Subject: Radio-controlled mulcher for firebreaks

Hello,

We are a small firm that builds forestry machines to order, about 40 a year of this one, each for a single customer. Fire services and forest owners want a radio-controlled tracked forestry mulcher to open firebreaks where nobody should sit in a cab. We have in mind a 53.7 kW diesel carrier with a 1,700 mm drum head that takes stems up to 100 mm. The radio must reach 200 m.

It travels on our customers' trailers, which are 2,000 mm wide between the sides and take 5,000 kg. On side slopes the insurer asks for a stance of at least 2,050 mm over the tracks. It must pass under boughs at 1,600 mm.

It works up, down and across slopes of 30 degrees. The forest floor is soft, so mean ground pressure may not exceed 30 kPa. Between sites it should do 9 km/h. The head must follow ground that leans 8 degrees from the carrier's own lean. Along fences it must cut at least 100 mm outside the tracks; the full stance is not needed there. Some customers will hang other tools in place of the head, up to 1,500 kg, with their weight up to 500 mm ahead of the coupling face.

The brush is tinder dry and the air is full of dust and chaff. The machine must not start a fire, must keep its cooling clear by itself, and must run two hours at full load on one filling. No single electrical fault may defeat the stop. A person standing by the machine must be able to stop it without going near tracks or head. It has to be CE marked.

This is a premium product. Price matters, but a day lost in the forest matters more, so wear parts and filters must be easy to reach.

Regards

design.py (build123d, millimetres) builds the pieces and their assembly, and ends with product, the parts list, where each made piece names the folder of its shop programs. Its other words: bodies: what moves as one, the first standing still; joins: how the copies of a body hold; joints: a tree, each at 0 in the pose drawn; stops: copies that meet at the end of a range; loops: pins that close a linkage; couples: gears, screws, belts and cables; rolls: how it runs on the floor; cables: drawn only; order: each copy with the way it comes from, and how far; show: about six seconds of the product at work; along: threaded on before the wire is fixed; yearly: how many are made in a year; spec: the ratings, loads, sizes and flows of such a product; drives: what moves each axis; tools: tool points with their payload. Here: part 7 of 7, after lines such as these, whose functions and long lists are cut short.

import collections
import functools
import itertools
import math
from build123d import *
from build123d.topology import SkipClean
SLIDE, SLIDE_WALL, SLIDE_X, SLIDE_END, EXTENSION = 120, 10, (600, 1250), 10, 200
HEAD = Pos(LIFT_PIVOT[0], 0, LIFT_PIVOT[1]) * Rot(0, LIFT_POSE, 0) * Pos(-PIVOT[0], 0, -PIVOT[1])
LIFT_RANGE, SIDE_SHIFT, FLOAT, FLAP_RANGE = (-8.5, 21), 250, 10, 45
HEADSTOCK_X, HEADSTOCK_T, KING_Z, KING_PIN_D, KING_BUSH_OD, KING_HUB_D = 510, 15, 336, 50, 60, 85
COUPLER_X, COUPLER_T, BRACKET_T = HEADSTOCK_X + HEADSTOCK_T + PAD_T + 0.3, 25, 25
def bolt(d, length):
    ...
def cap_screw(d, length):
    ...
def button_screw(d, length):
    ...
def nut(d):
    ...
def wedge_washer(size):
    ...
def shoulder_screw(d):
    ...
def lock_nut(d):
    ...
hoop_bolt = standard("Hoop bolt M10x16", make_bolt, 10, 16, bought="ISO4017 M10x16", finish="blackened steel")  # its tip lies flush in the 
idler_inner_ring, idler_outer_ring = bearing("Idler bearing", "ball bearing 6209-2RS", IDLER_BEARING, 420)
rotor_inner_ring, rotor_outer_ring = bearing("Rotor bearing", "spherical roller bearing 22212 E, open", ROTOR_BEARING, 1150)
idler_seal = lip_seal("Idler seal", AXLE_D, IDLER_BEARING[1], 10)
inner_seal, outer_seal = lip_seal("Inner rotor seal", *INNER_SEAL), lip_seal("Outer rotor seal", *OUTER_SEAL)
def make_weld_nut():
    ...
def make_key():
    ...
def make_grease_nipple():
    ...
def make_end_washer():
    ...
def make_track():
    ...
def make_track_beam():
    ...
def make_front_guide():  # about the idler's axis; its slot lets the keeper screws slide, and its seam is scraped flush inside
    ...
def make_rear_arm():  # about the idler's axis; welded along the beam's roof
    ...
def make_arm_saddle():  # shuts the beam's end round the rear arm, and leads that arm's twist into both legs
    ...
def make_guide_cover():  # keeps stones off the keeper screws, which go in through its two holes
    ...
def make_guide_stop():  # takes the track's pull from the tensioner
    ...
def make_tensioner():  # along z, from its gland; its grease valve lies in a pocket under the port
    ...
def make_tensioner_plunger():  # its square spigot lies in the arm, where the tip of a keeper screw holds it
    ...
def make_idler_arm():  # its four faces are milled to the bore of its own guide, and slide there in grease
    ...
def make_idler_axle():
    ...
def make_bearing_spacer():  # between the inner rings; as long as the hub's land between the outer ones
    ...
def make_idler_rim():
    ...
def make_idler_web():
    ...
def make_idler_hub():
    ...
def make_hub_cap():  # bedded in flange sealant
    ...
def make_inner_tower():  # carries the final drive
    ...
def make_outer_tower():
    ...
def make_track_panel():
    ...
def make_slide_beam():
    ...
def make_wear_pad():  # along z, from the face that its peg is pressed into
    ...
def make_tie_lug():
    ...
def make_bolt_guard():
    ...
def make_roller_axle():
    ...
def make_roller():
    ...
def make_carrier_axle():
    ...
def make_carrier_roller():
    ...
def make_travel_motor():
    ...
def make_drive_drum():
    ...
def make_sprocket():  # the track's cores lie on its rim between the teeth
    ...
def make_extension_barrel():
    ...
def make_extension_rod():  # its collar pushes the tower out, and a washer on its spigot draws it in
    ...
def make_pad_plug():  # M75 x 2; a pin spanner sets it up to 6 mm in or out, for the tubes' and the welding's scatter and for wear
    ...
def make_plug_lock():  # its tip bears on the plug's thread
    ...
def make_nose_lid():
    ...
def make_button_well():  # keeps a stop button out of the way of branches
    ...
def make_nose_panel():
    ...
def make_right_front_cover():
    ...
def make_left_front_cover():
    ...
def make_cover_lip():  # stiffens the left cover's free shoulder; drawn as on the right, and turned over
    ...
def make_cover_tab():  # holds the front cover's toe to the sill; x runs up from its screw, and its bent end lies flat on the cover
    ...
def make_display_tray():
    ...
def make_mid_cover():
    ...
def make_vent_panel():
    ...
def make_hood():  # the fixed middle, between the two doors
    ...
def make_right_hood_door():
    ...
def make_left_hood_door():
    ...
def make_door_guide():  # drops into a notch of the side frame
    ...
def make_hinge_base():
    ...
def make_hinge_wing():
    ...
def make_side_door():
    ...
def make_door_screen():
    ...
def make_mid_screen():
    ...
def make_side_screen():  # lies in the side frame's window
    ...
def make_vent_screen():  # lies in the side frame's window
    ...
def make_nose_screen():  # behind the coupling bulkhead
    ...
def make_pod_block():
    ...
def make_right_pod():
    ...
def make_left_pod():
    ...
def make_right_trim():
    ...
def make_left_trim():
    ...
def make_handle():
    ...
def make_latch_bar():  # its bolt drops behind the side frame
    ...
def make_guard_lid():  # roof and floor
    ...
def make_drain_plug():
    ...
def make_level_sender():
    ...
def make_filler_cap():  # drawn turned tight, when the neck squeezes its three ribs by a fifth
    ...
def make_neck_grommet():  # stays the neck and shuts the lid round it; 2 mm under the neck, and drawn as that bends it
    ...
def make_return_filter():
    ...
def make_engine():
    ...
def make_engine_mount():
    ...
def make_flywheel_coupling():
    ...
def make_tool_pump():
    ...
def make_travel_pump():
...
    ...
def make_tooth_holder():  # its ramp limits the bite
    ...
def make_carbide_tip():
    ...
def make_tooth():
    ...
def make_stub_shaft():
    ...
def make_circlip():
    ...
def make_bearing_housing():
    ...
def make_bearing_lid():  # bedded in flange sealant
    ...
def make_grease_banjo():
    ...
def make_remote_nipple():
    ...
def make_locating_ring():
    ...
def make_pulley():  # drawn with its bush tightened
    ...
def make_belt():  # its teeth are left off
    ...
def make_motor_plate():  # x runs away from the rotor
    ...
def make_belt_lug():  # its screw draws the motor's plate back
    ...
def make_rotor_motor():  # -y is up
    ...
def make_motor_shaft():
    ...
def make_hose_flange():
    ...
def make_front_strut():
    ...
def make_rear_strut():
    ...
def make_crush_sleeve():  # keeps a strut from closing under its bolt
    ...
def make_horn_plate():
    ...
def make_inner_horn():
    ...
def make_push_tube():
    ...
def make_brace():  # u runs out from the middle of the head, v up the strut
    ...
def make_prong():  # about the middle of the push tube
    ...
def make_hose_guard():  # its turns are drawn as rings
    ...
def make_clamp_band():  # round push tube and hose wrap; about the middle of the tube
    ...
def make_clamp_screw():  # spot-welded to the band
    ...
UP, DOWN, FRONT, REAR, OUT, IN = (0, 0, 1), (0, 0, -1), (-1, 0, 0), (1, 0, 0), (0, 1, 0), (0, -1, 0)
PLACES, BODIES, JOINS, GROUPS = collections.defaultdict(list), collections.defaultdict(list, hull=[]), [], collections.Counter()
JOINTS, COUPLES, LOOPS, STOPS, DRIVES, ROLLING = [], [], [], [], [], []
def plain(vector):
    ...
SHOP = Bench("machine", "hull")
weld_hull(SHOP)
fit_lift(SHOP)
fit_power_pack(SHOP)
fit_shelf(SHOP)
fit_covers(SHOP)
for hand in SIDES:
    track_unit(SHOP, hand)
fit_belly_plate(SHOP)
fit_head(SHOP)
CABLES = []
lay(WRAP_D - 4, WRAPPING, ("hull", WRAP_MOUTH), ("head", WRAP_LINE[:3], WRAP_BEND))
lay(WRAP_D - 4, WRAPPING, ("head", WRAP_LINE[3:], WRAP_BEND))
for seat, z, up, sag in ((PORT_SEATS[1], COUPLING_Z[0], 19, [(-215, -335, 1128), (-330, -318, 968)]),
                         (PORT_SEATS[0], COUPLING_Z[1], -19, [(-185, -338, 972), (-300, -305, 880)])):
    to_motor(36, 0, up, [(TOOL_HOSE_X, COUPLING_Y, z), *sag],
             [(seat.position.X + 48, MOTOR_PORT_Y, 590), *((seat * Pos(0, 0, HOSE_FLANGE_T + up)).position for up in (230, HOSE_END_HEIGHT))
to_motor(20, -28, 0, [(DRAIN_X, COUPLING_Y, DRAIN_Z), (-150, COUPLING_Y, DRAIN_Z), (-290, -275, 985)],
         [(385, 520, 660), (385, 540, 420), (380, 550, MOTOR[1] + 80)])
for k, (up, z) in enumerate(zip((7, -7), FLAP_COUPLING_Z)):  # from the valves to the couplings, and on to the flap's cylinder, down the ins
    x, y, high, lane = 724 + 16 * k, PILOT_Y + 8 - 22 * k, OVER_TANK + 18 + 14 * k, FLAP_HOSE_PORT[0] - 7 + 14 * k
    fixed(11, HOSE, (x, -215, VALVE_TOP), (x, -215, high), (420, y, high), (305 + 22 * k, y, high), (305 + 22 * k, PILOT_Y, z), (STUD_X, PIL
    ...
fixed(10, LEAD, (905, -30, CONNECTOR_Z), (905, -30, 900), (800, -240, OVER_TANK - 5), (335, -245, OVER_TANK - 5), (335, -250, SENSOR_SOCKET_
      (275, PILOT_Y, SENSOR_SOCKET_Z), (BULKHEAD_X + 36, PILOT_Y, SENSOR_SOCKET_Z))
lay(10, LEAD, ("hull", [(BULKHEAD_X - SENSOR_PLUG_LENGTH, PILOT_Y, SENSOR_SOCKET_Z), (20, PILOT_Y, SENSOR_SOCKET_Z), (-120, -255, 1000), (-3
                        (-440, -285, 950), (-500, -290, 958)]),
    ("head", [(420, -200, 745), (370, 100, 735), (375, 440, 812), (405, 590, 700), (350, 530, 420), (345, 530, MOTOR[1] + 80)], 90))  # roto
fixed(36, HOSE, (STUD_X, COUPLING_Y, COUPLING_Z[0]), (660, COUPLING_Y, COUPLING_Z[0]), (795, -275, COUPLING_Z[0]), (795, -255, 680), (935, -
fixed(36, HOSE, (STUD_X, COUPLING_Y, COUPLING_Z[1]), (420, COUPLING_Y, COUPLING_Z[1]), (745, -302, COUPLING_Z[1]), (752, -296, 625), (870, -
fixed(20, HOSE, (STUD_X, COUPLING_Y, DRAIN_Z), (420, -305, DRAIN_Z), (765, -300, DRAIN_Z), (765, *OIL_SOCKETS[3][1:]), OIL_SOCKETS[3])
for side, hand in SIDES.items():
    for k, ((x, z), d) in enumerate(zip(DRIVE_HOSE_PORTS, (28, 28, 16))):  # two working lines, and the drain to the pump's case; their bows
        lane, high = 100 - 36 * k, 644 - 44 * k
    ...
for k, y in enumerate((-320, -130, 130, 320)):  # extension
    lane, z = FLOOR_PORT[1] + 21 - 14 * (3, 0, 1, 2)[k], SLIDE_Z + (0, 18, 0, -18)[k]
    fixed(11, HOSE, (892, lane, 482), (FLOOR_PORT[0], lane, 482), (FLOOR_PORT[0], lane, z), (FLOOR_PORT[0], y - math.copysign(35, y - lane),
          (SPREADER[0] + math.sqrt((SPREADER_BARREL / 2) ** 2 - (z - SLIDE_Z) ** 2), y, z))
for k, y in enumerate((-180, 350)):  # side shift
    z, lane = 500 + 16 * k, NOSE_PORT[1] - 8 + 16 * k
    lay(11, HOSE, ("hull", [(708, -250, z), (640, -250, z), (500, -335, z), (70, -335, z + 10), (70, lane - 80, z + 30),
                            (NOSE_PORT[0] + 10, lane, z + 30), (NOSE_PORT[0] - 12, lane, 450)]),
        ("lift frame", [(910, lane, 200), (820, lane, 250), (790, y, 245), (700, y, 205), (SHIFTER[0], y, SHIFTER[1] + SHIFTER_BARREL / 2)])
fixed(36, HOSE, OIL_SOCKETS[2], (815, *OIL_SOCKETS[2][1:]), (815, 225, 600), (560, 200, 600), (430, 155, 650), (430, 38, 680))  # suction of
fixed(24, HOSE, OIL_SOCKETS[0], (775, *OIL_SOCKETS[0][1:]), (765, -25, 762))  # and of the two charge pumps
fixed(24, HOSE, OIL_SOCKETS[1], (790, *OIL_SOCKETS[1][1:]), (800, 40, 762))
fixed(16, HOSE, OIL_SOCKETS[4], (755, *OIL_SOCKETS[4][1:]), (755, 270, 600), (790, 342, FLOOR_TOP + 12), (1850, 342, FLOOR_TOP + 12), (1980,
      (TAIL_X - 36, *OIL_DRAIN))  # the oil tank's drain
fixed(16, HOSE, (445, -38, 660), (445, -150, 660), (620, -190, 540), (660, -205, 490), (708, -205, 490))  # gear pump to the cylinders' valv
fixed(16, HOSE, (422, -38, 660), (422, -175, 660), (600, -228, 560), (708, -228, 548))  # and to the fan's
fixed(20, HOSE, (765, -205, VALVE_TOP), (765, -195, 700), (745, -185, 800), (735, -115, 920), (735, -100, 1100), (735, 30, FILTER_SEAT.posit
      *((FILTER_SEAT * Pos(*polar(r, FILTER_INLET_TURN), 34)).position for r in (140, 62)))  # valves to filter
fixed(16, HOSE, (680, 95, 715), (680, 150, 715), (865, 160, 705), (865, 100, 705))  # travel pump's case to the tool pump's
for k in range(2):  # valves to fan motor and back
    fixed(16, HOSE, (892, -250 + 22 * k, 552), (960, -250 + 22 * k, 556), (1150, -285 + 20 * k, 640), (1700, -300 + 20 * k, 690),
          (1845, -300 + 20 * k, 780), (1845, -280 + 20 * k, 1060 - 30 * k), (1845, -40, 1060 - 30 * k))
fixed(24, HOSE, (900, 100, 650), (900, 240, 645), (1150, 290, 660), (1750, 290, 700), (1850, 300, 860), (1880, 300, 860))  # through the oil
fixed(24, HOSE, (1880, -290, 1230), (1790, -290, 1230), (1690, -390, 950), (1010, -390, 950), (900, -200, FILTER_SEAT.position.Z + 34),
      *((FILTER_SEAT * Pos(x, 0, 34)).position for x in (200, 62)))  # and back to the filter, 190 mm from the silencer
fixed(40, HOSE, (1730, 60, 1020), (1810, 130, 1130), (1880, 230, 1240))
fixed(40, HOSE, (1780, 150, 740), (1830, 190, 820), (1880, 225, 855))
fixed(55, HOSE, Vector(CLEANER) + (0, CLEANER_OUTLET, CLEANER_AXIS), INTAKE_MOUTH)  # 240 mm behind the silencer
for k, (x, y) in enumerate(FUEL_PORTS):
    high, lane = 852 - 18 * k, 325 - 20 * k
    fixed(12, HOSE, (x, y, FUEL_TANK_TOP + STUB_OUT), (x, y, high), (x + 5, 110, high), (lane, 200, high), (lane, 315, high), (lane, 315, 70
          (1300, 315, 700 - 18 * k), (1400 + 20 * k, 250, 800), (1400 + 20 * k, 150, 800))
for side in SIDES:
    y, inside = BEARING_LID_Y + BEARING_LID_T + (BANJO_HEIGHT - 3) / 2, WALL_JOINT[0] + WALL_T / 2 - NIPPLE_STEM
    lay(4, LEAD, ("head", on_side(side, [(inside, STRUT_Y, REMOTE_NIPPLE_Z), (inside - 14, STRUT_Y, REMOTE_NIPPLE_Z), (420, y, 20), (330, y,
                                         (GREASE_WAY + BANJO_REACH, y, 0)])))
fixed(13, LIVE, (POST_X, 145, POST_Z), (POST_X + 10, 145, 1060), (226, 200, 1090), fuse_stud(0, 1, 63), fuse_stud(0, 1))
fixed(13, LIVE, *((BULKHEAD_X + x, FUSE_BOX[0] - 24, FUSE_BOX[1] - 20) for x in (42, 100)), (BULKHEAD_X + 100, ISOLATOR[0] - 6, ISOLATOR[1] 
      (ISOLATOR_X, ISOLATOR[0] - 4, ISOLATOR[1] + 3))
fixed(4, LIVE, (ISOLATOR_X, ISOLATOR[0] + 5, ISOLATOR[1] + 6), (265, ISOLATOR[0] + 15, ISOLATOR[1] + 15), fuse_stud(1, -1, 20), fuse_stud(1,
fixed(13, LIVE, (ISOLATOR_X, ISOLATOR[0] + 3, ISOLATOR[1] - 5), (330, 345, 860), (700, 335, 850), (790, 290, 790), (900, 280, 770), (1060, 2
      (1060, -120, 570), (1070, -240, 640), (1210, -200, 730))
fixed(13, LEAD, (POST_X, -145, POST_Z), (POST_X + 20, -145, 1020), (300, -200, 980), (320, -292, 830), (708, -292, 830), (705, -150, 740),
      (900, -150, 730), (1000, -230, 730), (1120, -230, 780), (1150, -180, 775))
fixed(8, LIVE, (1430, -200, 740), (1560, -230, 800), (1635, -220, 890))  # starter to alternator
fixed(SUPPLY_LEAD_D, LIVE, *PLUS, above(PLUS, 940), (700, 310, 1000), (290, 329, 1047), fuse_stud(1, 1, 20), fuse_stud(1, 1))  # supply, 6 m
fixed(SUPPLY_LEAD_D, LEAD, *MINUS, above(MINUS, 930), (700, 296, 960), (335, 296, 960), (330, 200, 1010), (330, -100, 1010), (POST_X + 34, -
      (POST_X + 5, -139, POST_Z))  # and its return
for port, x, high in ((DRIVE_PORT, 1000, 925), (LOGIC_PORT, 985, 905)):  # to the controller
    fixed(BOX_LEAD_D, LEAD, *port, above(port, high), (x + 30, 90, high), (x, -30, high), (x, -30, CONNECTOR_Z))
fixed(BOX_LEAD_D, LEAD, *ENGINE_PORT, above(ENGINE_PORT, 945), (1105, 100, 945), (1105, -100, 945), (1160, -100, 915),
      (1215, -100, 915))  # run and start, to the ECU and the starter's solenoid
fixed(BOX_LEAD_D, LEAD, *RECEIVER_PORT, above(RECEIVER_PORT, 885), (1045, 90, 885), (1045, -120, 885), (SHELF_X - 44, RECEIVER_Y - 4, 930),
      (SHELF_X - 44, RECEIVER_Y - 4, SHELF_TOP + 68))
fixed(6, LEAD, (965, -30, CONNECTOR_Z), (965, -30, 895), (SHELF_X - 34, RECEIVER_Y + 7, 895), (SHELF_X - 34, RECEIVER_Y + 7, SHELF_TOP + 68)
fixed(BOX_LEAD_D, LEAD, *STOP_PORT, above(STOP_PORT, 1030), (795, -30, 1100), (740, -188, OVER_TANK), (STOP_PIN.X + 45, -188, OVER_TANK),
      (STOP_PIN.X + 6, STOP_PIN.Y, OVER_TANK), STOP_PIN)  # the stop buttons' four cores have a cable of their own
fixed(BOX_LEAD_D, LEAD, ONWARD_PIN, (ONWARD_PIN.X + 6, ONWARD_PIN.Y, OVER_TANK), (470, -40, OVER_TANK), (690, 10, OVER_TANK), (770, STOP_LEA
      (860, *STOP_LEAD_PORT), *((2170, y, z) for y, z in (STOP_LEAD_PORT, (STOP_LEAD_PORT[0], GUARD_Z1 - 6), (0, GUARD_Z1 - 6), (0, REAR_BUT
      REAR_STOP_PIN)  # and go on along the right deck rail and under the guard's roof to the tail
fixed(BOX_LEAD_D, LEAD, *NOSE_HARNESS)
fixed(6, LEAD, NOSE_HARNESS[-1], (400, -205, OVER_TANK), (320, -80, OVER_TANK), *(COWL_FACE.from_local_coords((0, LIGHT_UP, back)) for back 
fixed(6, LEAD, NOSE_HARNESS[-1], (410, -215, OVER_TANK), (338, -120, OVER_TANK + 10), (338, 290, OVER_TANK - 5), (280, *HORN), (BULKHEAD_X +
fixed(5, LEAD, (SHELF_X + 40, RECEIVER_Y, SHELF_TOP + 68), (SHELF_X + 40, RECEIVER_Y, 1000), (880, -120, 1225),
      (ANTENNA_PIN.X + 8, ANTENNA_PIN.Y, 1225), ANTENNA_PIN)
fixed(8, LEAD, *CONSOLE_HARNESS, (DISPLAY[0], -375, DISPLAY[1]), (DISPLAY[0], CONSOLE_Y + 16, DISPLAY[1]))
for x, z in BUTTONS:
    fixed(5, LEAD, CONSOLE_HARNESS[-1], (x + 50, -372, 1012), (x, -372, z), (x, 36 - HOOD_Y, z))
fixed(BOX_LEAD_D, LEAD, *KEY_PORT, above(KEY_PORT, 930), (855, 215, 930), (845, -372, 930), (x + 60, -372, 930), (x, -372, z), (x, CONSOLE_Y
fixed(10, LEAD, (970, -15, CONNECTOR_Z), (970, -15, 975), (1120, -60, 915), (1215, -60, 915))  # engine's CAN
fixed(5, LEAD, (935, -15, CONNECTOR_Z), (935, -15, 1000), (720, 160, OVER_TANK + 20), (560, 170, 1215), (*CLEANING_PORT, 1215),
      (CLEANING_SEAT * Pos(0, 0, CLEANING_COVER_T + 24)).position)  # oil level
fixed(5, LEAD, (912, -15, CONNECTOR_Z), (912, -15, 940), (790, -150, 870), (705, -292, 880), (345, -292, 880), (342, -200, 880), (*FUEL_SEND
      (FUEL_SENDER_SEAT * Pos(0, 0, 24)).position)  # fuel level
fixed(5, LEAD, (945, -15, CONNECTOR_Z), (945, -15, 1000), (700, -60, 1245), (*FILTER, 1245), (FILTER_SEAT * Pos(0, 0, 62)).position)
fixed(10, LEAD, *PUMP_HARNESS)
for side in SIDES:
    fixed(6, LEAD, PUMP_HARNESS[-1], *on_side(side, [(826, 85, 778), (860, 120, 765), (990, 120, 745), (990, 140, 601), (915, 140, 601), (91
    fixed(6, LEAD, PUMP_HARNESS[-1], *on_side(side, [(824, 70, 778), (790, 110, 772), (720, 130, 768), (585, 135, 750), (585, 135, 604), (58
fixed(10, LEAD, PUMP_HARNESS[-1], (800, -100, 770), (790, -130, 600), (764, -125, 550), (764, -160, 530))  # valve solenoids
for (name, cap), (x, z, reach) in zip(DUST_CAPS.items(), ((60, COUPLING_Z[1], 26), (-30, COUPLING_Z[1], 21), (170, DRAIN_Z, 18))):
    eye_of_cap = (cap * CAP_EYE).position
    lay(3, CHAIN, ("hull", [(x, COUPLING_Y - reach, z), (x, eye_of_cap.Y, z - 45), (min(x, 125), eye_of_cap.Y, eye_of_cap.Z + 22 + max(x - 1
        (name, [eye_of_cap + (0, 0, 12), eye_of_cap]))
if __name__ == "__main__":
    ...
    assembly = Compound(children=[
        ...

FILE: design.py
        *[place * make_guard_lid() for place in PLACES[make_guard_lid]],  # Guard lid
        *[place * make_nose_panel() for place in PLACES[make_nose_panel]],  # Nose panel
        *[place * make_left_front_cover() for place in PLACES[make_left_front_cover]],  # Left front cover
        *[place * make_display_tray() for place in PLACES[make_display_tray]],  # Display tray
        *[place * make_cover_lip() for place in PLACES[make_cover_lip]],  # Cover lip
        *[place * make_cover_tab() for place in PLACES[make_cover_tab]],  # Cover tab
        *[place * make_right_front_cover() for place in PLACES[make_right_front_cover]],  # Right front cover
        *[place * make_nose_lid() for place in PLACES[make_nose_lid]],  # Nose lid
        *[place * make_button_well() for place in PLACES[make_button_well]],  # Button well
        *[place * make_mid_cover() for place in PLACES[make_mid_cover]],  # Mid cover
        *[place * make_hood() for place in PLACES[make_hood]],  # Hood
        *[place * make_right_hood_door() for place in PLACES[make_right_hood_door]],  # Right hood door
        *[place * make_door_guide() for place in PLACES[make_door_guide]],  # Door guide
        *[place * make_left_hood_door() for place in PLACES[make_left_hood_door]],  # Left hood door
        *[place * make_vent_panel() for place in PLACES[make_vent_panel]],  # Vent panel
        *[place * make_side_door() for place in PLACES[make_side_door]],  # Side door
        *[place * make_right_pod() for place in PLACES[make_right_pod]],  # Right pod
        *[place * make_pod_block() for place in PLACES[make_pod_block]],  # Pod block
        *[place * make_right_trim() for place in PLACES[make_right_trim]],  # Right trim
        *[place * make_left_pod() for place in PLACES[make_left_pod]],  # Left pod
        *[place * make_left_trim() for place in PLACES[make_left_trim]],  # Left trim
        *[place * make_track_beam() for place in PLACES[make_track_beam]],  # Track beam
        *[place * make_front_guide() for place in PLACES[make_front_guide]],  # Front guide
        *[place * make_guide_stop() for place in PLACES[make_guide_stop]],  # Guide stop
        *[place * make_rear_arm() for place in PLACES[make_rear_arm]],  # Rear arm
        *[place * make_arm_saddle() for place in PLACES[make_arm_saddle]],  # Arm saddle
        *[place * make_slide_beam() for place in PLACES[make_slide_beam]],  # Slide beam
        *[place * make_inner_tower() for place in PLACES[make_inner_tower]],  # Inner tower
        *[place * make_outer_tower() for place in PLACES[make_outer_tower]],  # Outer tower
        *[place * make_guide_cover() for place in PLACES[make_guide_cover]],  # Guide cover
        *[place * make_tie_lug() for place in PLACES[make_tie_lug]],  # Tie lug
        *[place * make_bolt_guard() for place in PLACES[make_bolt_guard]],  # Bolt guard
        *[place * make_idler_arm() for place in PLACES[make_idler_arm]],  # Idler arm
        *[place * make_idler_axle() for place in PLACES[make_idler_axle]],  # Idler axle
        *[place * make_bearing_spacer() for place in PLACES[make_bearing_spacer]],  # Bearing spacer
        *[place * make_idler_hub() for place in PLACES[make_idler_hub]],  # Idler hub
        *[place * make_idler_web() for place in PLACES[make_idler_web]],  # Idler web
        *[place * make_idler_rim() for place in PLACES[make_idler_rim]],  # Idler rim
        *[place * make_end_washer() for place in PLACES[make_end_washer]],  # End washer
        *[place * make_hub_cap() for place in PLACES[make_hub_cap]],  # Hub cap
        *[place * make_sprocket() for place in PLACES[make_sprocket]],  # Sprocket
        *[place * make_wear_pad() for place in PLACES[make_wear_pad]],  # Wear pad
        *[place * make_pad_plug() for place in PLACES[make_pad_plug]],  # Pad plug
        *[place * make_track_panel() for place in PLACES[make_track_panel]],  # Track panel
        *[place * make_shell() for place in PLACES[make_shell]],  # Shell
        *[place * make_shell_lip() for place in PLACES[make_shell_lip]],  # Shell lip
        *[place * make_cutter_bar() for place in PLACES[make_cutter_bar]],  # Cutter bar
        *[place * make_rear_tube() for place in PLACES[make_rear_tube]],  # Rear tube
        *[place * make_stock_web() for place in PLACES[make_stock_web]],  # Stock web
        *[place * make_stock_bridge() for place in PLACES[make_stock_bridge]],  # Stock bridge
        *[place * make_headstock() for place in PLACES[make_headstock]],  # Headstock
        *[place * make_stock_gusset() for place in PLACES[make_stock_gusset]],  # Stock gusset
        *[place * make_king_hub() for place in PLACES[make_king_hub]],  # King hub
        *[place * make_head_post() for place in PLACES[make_head_post]],  # Head post
        *[place * make_king_bush() for place in PLACES[make_king_bush]],  # King bush
        *[place * make_right_side_plate() for place in PLACES[make_right_side_plate]],  # Right side plate
        *[place * make_flap_stop() for place in PLACES[make_flap_stop]],  # Flap stop
        *[place * make_upper_wall() for place in PLACES[make_upper_wall]],  # Upper wall
        *[place * make_lower_wall() for place in PLACES[make_lower_wall]],  # Lower wall
        *[place * make_deflector() for place in PLACES[make_deflector]],  # Deflector

        *[place * make_belt_lug() for place in PLACES[make_belt_lug]],  # Belt lug
        *[place * make_cheek() for place in PLACES[make_cheek]],  # Cheek
        *[place * make_left_side_plate() for place in PLACES[make_left_side_plate]],  # Left side plate
        *[place * make_flap_anchor() for place in PLACES[make_flap_anchor]],  # Flap anchor
        *[place * make_counter_cutter() for place in PLACES[make_counter_cutter]],  # Counter cutter
        *[place * make_rear_skirt() for place in PLACES[make_rear_skirt]],  # Rear skirt
        *[place * make_skirt_strip() for place in PLACES[make_skirt_strip]],  # Skirt strip
        *[place * make_coupler_plate() for place in PLACES[make_coupler_plate]],  # Coupler plate
        *[place * make_right_bracket() for place in PLACES[make_right_bracket]],  # Right bracket
        *[place * make_left_bracket() for place in PLACES[make_left_bracket]],  # Left bracket
        *[place * make_lock_boss() for place in PLACES[make_lock_boss]],  # Lock boss
        *[place * make_coupler_post() for place in PLACES[make_coupler_post]],  # Coupler post
        *[place * make_king_pin() for place in PLACES[make_king_pin]],  # King pin
        *[place * make_thrust_washer() for place in PLACES[make_thrust_washer]],  # Thrust washer
        *[place * make_king_cap() for place in PLACES[make_king_cap]],  # King cap
        *[place * make_guide_pin() for place in PLACES[make_guide_pin]],  # Guide pin
        *[place * make_lock_lever() for place in PLACES[make_lock_lever]],  # Lock lever
        *[place * make_flap_tube() for place in PLACES[make_flap_tube]],  # Flap tube
        *[place * make_flap_rib() for place in PLACES[make_flap_rib]],  # Flap rib
        *[place * make_flap_skin() for place in PLACES[make_flap_skin]],  # Flap skin
        *[place * make_flap_lever() for place in PLACES[make_flap_lever]],  # Flap lever
        *[place * make_flap_pin() for place in PLACES[make_flap_pin]],  # Flap pin
        *[place * make_pin_flange() for place in PLACES[make_pin_flange]],  # Pin flange
        *[place * make_flap_bush() for place in PLACES[make_flap_bush]],  # Flap bush
        *[place * make_rotor_tube() for place in PLACES[make_rotor_tube]],  # Rotor tube
        *[place * make_rotor_disc() for place in PLACES[make_rotor_disc]],  # Rotor disc
        *[place * make_drum_end_ring() for place in PLACES[make_drum_end_ring]],  # Drum end ring
        *[place * make_tooth_holder() for place in PLACES[make_tooth_holder]],  # Tooth holder
        *[place * make_tooth() for place in PLACES[make_tooth]],  # Tooth
        *[place * make_balance_weight() for place in PLACES[make_balance_weight]],  # Balance weight
        *[place * make_stub_shaft() for place in PLACES[make_stub_shaft]],  # Stub shaft
        *[place * make_bearing_housing() for place in PLACES[make_bearing_housing]],  # Bearing housing
        *[place * make_locating_ring() for place in PLACES[make_locating_ring]],  # Locating ring
        *[place * make_bearing_lid() for place in PLACES[make_bearing_lid]],  # Bearing lid
        *[place * make_motor_plate() for place in PLACES[make_motor_plate]],  # Motor plate
        *[place * make_belt_guard() for place in PLACES[make_belt_guard]],  # Belt guard
        *[place * make_side_cover() for place in PLACES[make_side_cover]],  # Side cover
        *[place * make_skid_sole() for place in PLACES[make_skid_sole]],  # Skid sole
        *[place * make_skid_plate() for place in PLACES[make_skid_plate]],  # Skid plate
        *[place * make_skid_rib() for place in PLACES[make_skid_rib]],  # Skid rib
        *[place * make_push_tube() for place in PLACES[make_push_tube]],  # Push tube
        *[place * make_prong() for place in PLACES[make_prong]],  # Prong
        *[place * make_front_strut() for place in PLACES[make_front_strut]],  # Front strut
        *[place * make_crush_sleeve() for place in PLACES[make_crush_sleeve]],  # Crush sleeve
        *[place * make_brace() for place in PLACES[make_brace]],  # Brace
        *[place * make_inner_horn() for place in PLACES[make_inner_horn]],  # Inner horn
        *[place * make_horn_plate() for place in PLACES[make_horn_plate]],  # Horn plate
        *[place * make_rear_strut() for place in PLACES[make_rear_strut]],  # Rear strut
        *[place * make_shift_bar() for place in PLACES[make_shift_bar]],  # Shift bar
        *[place * make_bar_cap() for place in PLACES[make_bar_cap]],  # Bar cap
        *[place * make_lift_barrel() for place in PLACES[make_lift_barrel]],  # Lift barrel
        *[place * make_lift_rod() for place in PLACES[make_lift_rod]],  # Lift rod
        *[place * make_port_elbow() for place in PLACES[make_port_elbow]],  # Port elbow
        *[place * make_grease_nipple() for place in PLACES[make_grease_nipple]],  # Grease nipple
        *[place * make_bar_wiper() for place in PLACES[make_bar_wiper]],  # Bar wiper
        *[place * make_shift_barrel() for place in PLACES[make_shift_barrel]],  # Shift barrel
        *[place * make_shift_rod() for place in PLACES[make_shift_rod]],  # Shift rod
        *[place * make_level_sender() for place in PLACES[make_level_sender]],  # Level sender
        *[place * make_drain_plug() for place in PLACES[make_drain_plug]],  # Drain plug
        *[place * make_fuse_box() for place in PLACES[make_fuse_box]],  # Fuse box
        *[place * make_isolator() for place in PLACES[make_isolator]],  # Isolator
        *[place * make_horn() for place in PLACES[make_horn]],  # Horn
        *[place * make_tool_coupling() for place in PLACES[make_tool_coupling]],  # Tool coupling
        *[place * make_drain_coupling() for place in PLACES[make_drain_coupling]],  # Drain coupling
        *[place * make_flap_coupling() for place in PLACES[make_flap_coupling]],  # Flap coupling
        *[place * make_sensor_socket() for place in PLACES[make_sensor_socket]],  # Sensor socket
        *[place * make_oil_drain() for place in PLACES[make_oil_drain]],  # Oil drain
        *[place * make_valve_block() for place in PLACES[make_valve_block]],  # Valve block
        *[place * make_engine_mount() for place in PLACES[make_engine_mount]],  # Engine mount
        *[place * make_tool_pump() for place in PLACES[make_tool_pump]],  # Tool pump
        *[place * make_engine() for place in PLACES[make_engine]],  # Engine
        *[place * make_flywheel_coupling() for place in PLACES[make_flywheel_coupling]],  # Flywheel coupling
        *[place * make_travel_pump() for place in PLACES[make_travel_pump]],  # Travel pump
        *[place * make_gear_pump() for place in PLACES[make_gear_pump]],  # Gear pump
        *[place * make_spark_arrester() for place in PLACES[make_spark_arrester]],  # Spark arrester
        *[place * make_return_filter() for place in PLACES[make_return_filter]],  # Return filter
        *[place * make_cooler() for place in PLACES[make_cooler]],  # Cooler
        *[place * make_fan() for place in PLACES[make_fan]],  # Fan
        *[place * make_air_cleaner() for place in PLACES[make_air_cleaner]],  # Air cleaner
        *[place * make_controller() for place in PLACES[make_controller]],  # Controller
        *[place * make_receiver() for place in PLACES[make_receiver]],  # Receiver
        *[place * make_cable_gland() for place in PLACES[make_cable_gland]],  # Cable gland
        *[place * make_twin_gland() for place in PLACES[make_twin_gland]],  # Twin gland
        *[place * make_gland_nut() for place in PLACES[make_gland_nut]],  # Gland nut
        *[place * make_battery() for place in PLACES[make_battery]],  # Battery
        *[place * make_weld_nut() for place in PLACES[make_weld_nut]],  # Weld nut
        *[place * make_light_bar() for place in PLACES[make_light_bar]],  # Light bar
        *[place * make_light_lens() for place in PLACES[make_light_lens]],  # Light lens
        *[place * make_push_button() for place in PLACES[make_push_button]],  # Push button
        *[place * make_key_switch() for place in PLACES[make_key_switch]],  # Key switch
        *[place * make_display() for place in PLACES[make_display]],  # Display
        *[place * make_stop_button() for place in PLACES[make_stop_button]],  # Stop button
        *[place * make_antenna() for place in PLACES[make_antenna]],  # Antenna
        *[place * make_neck_grommet() for place in PLACES[make_neck_grommet]],  # Neck grommet
        *[place * make_filler_cap() for place in PLACES[make_filler_cap]],  # Filler cap
        *[place * make_hinge_wing() for place in PLACES[make_hinge_wing]],  # Hinge wing
        *[place * make_hinge_base() for place in PLACES[make_hinge_base]],  # Hinge base
        *[place * make_handle() for place in PLACES[make_handle]],  # Handle
        *[place * make_latch_bar() for place in PLACES[make_latch_bar]],  # Latch bar
        *[place * make_door_screen() for place in PLACES[make_door_screen]],  # Door screen
        *[place * make_mid_screen() for place in PLACES[make_mid_screen]],  # Mid screen
        *[place * make_side_screen() for place in PLACES[make_side_screen]],  # Side screen
        *[place * make_vent_screen() for place in PLACES[make_vent_screen]],  # Vent screen
        *[place * make_nose_screen() for place in PLACES[make_nose_screen]],  # Nose screen
        *[place * make_dust_cap() for place in PLACES[make_dust_cap]],  # Dust cap
        *[place * make_tensioner() for place in PLACES[make_tensioner]],  # Tensioner
        *[place * make_tensioner_plunger() for place in PLACES[make_tensioner_plunger]],  # Tensioner plunger
        *[place * make_roller() for place in PLACES[make_roller]],  # Roller
        *[place * make_roller_axle() for place in PLACES[make_roller_axle]],  # Roller axle
        *[place * make_carrier_roller() for place in PLACES[make_carrier_roller]],  # Carrier roller
        *[place * make_carrier_axle() for place in PLACES[make_carrier_axle]],  # Carrier axle
        *[place * make_travel_motor() for place in PLACES[make_travel_motor]],  # Travel motor
        *[place * make_drive_drum() for place in PLACES[make_drive_drum]],  # Drive drum
        *[place * make_extension_barrel() for place in PLACES[make_extension_barrel]],  # Extension barrel
        *[place * make_extension_rod() for place in PLACES[make_extension_rod]],  # Extension rod
        *[place * make_plug_lock() for place in PLACES[make_plug_lock]],  # Plug lock
        *[place * make_track() for place in PLACES[make_track]],  # Track
        *[place * make_centring_barrel() for place in PLACES[make_centring_barrel]],  # Centring barrel
        *[place * make_centring_rod() for place in PLACES[make_centring_rod]],  # Centring rod
        *[place * make_keeper_pin() for place in PLACES[make_keeper_pin]],  # Keeper pin
        *[place * make_flap_barrel() for place in PLACES[make_flap_barrel]],  # Flap barrel
        *[place * make_flap_rod() for place in PLACES[make_flap_rod]],  # Flap rod
        *[place * make_spring_pin() for place in PLACES[make_spring_pin]],  # Spring pin
        *[place * make_carbide_tip() for place in PLACES[make_carbide_tip]],  # Carbide tip
        *[place * make_circlip() for place in PLACES[make_circlip]],  # Circlip
        *[place * make_grease_banjo() for place in PLACES[make_grease_banjo]],  # Grease banjo
        *[place * make_remote_nipple() for place in PLACES[make_remote_nipple]],  # Remote nipple
        *[place * make_rotor_motor() for place in PLACES[make_rotor_motor]],  # Rotor motor
        *[place * make_motor_shaft() for place in PLACES[make_motor_shaft]],  # Motor shaft
        *[place * make_hose_flange() for place in PLACES[make_hose_flange]],  # Hose flange
        *[place * make_key() for place in PLACES[make_key]],  # Key
        *[place * make_pulley() for place in PLACES[make_pulley]],  # Pulley
        *[place * make_belt() for place in PLACES[make_belt]],  # Belt
        *[place * make_hose_guard() for place in PLACES[make_hose_guard]],  # Hose guard
        *[place * make_clamp_band() for place in PLACES[make_clamp_band]],  # Clamp band
        *[place * make_clamp_screw() for place in PLACES[make_clamp_screw]],  # Clamp screw
        *[place * bolt(10, 16)() for place in PLACES[bolt(10, 16)]],  # Bolt M10x16
        *[place * bolt(10, 20)() for place in PLACES[bolt(10, 20)]],  # Bolt M10x20
        *[place * bolt(10, 25)() for place in PLACES[bolt(10, 25)]],  # Bolt M10x25
        *[place * bolt(10, 30)() for place in PLACES[bolt(10, 30)]],  # Bolt M10x30
        *[place * bolt(10, 35)() for place in PLACES[bolt(10, 35)]],  # Bolt M10x35
        *[place * bolt(12, 120)() for place in PLACES[bolt(12, 120)]],  # Bolt M12x120
        *[place * bolt(12, 25)() for place in PLACES[bolt(12, 25)]],  # Bolt M12x25
        *[place * bolt(12, 30)() for place in PLACES[bolt(12, 30)]],  # Bolt M12x30
        *[place * bolt(12, 35)() for place in PLACES[bolt(12, 35)]],  # Bolt M12x35
        *[place * bolt(12, 40)() for place in PLACES[bolt(12, 40)]],  # Bolt M12x40
        *[place * bolt(12, 55)() for place in PLACES[bolt(12, 55)]],  # Bolt M12x55
        *[place * bolt(16, 110)() for place in PLACES[bolt(16, 110)]],  # Bolt M16x110
        *[place * bolt(16, 120)() for place in PLACES[bolt(16, 120)]],  # Bolt M16x120
        *[place * bolt(16, 35)() for place in PLACES[bolt(16, 35)]],  # Bolt M16x35
        *[place * bolt(16, 40)() for place in PLACES[bolt(16, 40)]],  # Bolt M16x40
        *[place * bolt(16, 45)() for place in PLACES[bolt(16, 45)]],  # Bolt M16x45
        *[place * bolt(16, 50)() for place in PLACES[bolt(16, 50)]],  # Bolt M16x50
        *[place * bolt(8, 12)() for place in PLACES[bolt(8, 12)]],  # Bolt M8x12
        *[place * bolt(8, 16)() for place in PLACES[bolt(8, 16)]],  # Bolt M8x16
        *[place * bolt(8, 20)() for place in PLACES[bolt(8, 20)]],  # Bolt M8x20
        *[place * bolt(8, 25)() for place in PLACES[bolt(8, 25)]],  # Bolt M8x25
        *[place * button_screw(6, 12)() for place in PLACES[button_screw(6, 12)]],  # Button screw M6x12
        *[place * button_screw(6, 16)() for place in PLACES[button_screw(6, 16)]],  # Button screw M6x16
        *[place * button_screw(6, 25)() for place in PLACES[button_screw(6, 25)]],  # Button screw M6x25
        *[place * button_screw(6, 8)() for place in PLACES[button_screw(6, 8)]],  # Button screw M6x8
        *[place * button_screw(8, 12)() for place in PLACES[button_screw(8, 12)]],  # Button screw M8x12
        *[place * cap_screw(10, 30)() for place in PLACES[cap_screw(10, 30)]],  # Cap screw M10x30
        *[place * cap_screw(10, 45)() for place in PLACES[cap_screw(10, 45)]],  # Cap screw M10x45
        *[place * cap_screw(12, 35)() for place in PLACES[cap_screw(12, 35)]],  # Cap screw M12x35
        *[place * cap_screw(12, 50)() for place in PLACES[cap_screw(12, 50)]],  # Cap screw M12x50
        *[place * cap_screw(16, 40)() for place in PLACES[cap_screw(16, 40)]],  # Cap screw M16x40
        *[place * cap_screw(16, 45)() for place in PLACES[cap_screw(16, 45)]],  # Cap screw M16x45
        *[place * cap_screw(16, 70)() for place in PLACES[cap_screw(16, 70)]],  # Cap screw M16x70
        *[place * cap_screw(20, 40)() for place in PLACES[cap_screw(20, 40)]],  # Cap screw M20x40
        *[place * cap_screw(5, 10)() for place in PLACES[cap_screw(5, 10)]],  # Cap screw M5x10
        *[place * cap_screw(6, 12)() for place in PLACES[cap_screw(6, 12)]],  # Cap screw M6x12
        *[place * cap_screw(6, 16)() for place in PLACES[cap_screw(6, 16)]],  # Cap screw M6x16
        *[place * cap_screw(8, 20)() for place in PLACES[cap_screw(8, 20)]],  # Cap screw M8x20
        *[place * grommet(12, 4)() for place in PLACES[grommet(12, 4)]],  # Grommet 12x4
        *[place * grommet(24, 10)() for place in PLACES[grommet(24, 10)]],  # Grommet 24x10
        *[place * grommet(36, 12)() for place in PLACES[grommet(36, 12)]],  # Grommet 36x12
        *[place * grommet(42, 10)() for place in PLACES[grommet(42, 10)]],  # Grommet 42x10
        *[place * grommet(70, 10)() for place in PLACES[grommet(70, 10)]],  # Grommet 70x10
        *[place * hoop_bolt() for place in PLACES[hoop_bolt]],  # Hoop bolt M10x16
        *[place * idler_inner_ring() for place in PLACES[idler_inner_ring]],  # Idler bearing inner ring
        *[place * idler_outer_ring() for place in PLACES[idler_outer_ring]],  # Idler bearing outer ring
        *[place * idler_seal() for place in PLACES[idler_seal]],  # Idler seal
        *[place * inner_seal() for place in PLACES[inner_seal]],  # Inner rotor seal
        *[place * lock_nut(22)() for place in PLACES[lock_nut(22)]],  # Lock nut M22
        *[place * lock_nut(27)() for place in PLACES[lock_nut(27)]],  # Lock nut M27
        *[place * lock_nut(36)() for place in PLACES[lock_nut(36)]],  # Lock nut M36
        *[place * nut(12)() for place in PLACES[nut(12)]],  # Nut M12
        *[place * nut(16)() for place in PLACES[nut(16)]],  # Nut M16
        *[place * nut(6)() for place in PLACES[nut(6)]],  # Nut M6
        *[place * outer_seal() for place in PLACES[outer_seal]],  # Outer rotor seal
        *[place * rotor_inner_ring() for place in PLACES[rotor_inner_ring]],  # Rotor bearing inner ring
        *[place * rotor_outer_ring() for place in PLACES[rotor_outer_ring]],  # Rotor bearing outer ring
        *[place * set_screw() for place in PLACES[set_screw]],  # Set screw
        *[place * shoulder_screw(12)() for place in PLACES[shoulder_screw(12)]],  # Shoulder screw 12
        *[place * shoulder_screw(16)() for place in PLACES[shoulder_screw(16)]],  # Shoulder screw 16
        *[place * tapping_screw() for place in PLACES[tapping_screw]],  # Tapping screw
        *[place * wedge_washer("M10")() for place in PLACES[wedge_washer("M10")]],  # Wedge washer M10
        *[place * wedge_washer("M12")() for place in PLACES[wedge_washer("M12")]],  # Wedge washer M12
        *[place * wedge_washer("M12 wide")() for place in PLACES[wedge_washer("M12 wide")]],  # Wedge washer M12 wide
        *[place * wedge_washer("M16")() for place in PLACES[wedge_washer("M16")]],  # Wedge washer M16
        *[place * wedge_washer("M6")() for place in PLACES[wedge_washer("M6")]],  # Wedge washer M6
    ])

product = {
    "name": "Radio-controlled tracked forestry mulcher",
    "yearly": 40,
    "pieces": {make.title: make.entry for make in PLACES},
    "bodies": dict(BODIES),
    "joins": JOINS,
    "joints": JOINTS,
    "stops": STOPS,
    "loops": LOOPS,
    "couples": COUPLES,
    "drives": DRIVES,
    "tools": [{"on": "Coupler plate-1", "at": plain((HEAD * Pos(COUPLER_X, 0, KING_Z)).position), "payload_kg": 1500}],  # the rated load is that of a tool in place of the head, not on top of it
    "rolls": {"along": list(FRONT), "wheels": ROLLING, "driven_by": "left rear outer idler"},  # idlers and rollers run on the tracks, which the sprockets drive
    # Supply: 12 V from the 95 Ah battery and the engine's 80 A alternator; black leads return from the engine block and the relay board.
    #   starter rail, 250 A: battery, 300 A fuse, isolator, starter and alternator, 50 mm2; the engine's own fuses feed its ECU and glow plugs there
    #   main rail, 30 A: from the isolator through the 40 A fuse to the relay board's 41 A supply terminal, 6 mm2
    #   logic rail, 10 A fuse, key switch and suppressor: controller, receiver, display, light bar 3 A and horn 3 A; key off, nothing draws current
    #   drive rail, 20 A fuse: through two 30 A stop relays in series and a 41 A terminal to the controller's output stages, 4 mm2 and a return
    #   engine rail, 10 A fuse behind the stop relays: the ECU's run input, and through the start relay the starter's solenoid relay
    # Stop: two channels, one in the plus of the first relay's coil and one in the minus of the second's. Each runs from an enable output of the
    #   controller through a contact of the nose's stop button, one of the tail's, and a stop relay of the receiver, all in series. A stop drops the
    #   pumps to zero, sets the brakes and shuts the engine down. The controller reads the rail after each relay, and enables again only on a reset,
    #   when it has seen both open.
    # Controller outputs, 3 A each, six at a time at most: four travel pump solenoids, two tool pump solenoids, ten valve solenoids (lift, shift,
    #   extension, flap, fan), the pilot valves for brakes and second speed; from the logic rail: the two enables, the start relay (by key or
    #   radio, with the pumps at zero), and the gates of the board's switches for light bar and horn.
    # Controller inputs: two travel speed pickups, rotor speed, oil pressure, filter switch and oil temperature, oil level (low stops the engine),
    #   fuel level, two buttons, the key's start contact, the stop relays' feedback; CAN to receiver, display and engine.
    "cables": CABLES,
    "order": SHOP.steps,
    "show": [
        {"light": True, "seconds": 0.3},
        {"move": {"left extension": EXTENSION, "right extension": EXTENSION, "lift": 16, "flap": FLAP_RANGE, "rotor": 360, "fan": 360,
                  "left drive": 45, "right drive": 45}, "seconds": 1.6},
        {"move": {"side shift": -SIDE_SHIFT, "float": 6, "rotor": 900, "fan": 900, "left drive": 100, "right drive": 100}, "seconds": 1.2},
        {"move": {"lift": 1, "flap": 10, "float": 0, "rotor": 1620, "fan": 1620, "left drive": 190, "right drive": 190}, "seconds": 1.3},
        {"move": {"side shift": SIDE_SHIFT, "flap": 0, "rotor": 2880, "fan": 2880, "left drive": 400, "right drive": 400}, "seconds": 2,
         "steady": True},
    ],
    "spec": {
        "grams": 4234000,
        "volts": 12,
        "loads": [{"on": "Push tube-1", "newtons": 6000, "way": list(REAR)}, {"joint": "rotor", "newton_metres": 385}],  # a 100 mm stem breaks at the bar; the motor stalls
    },
}
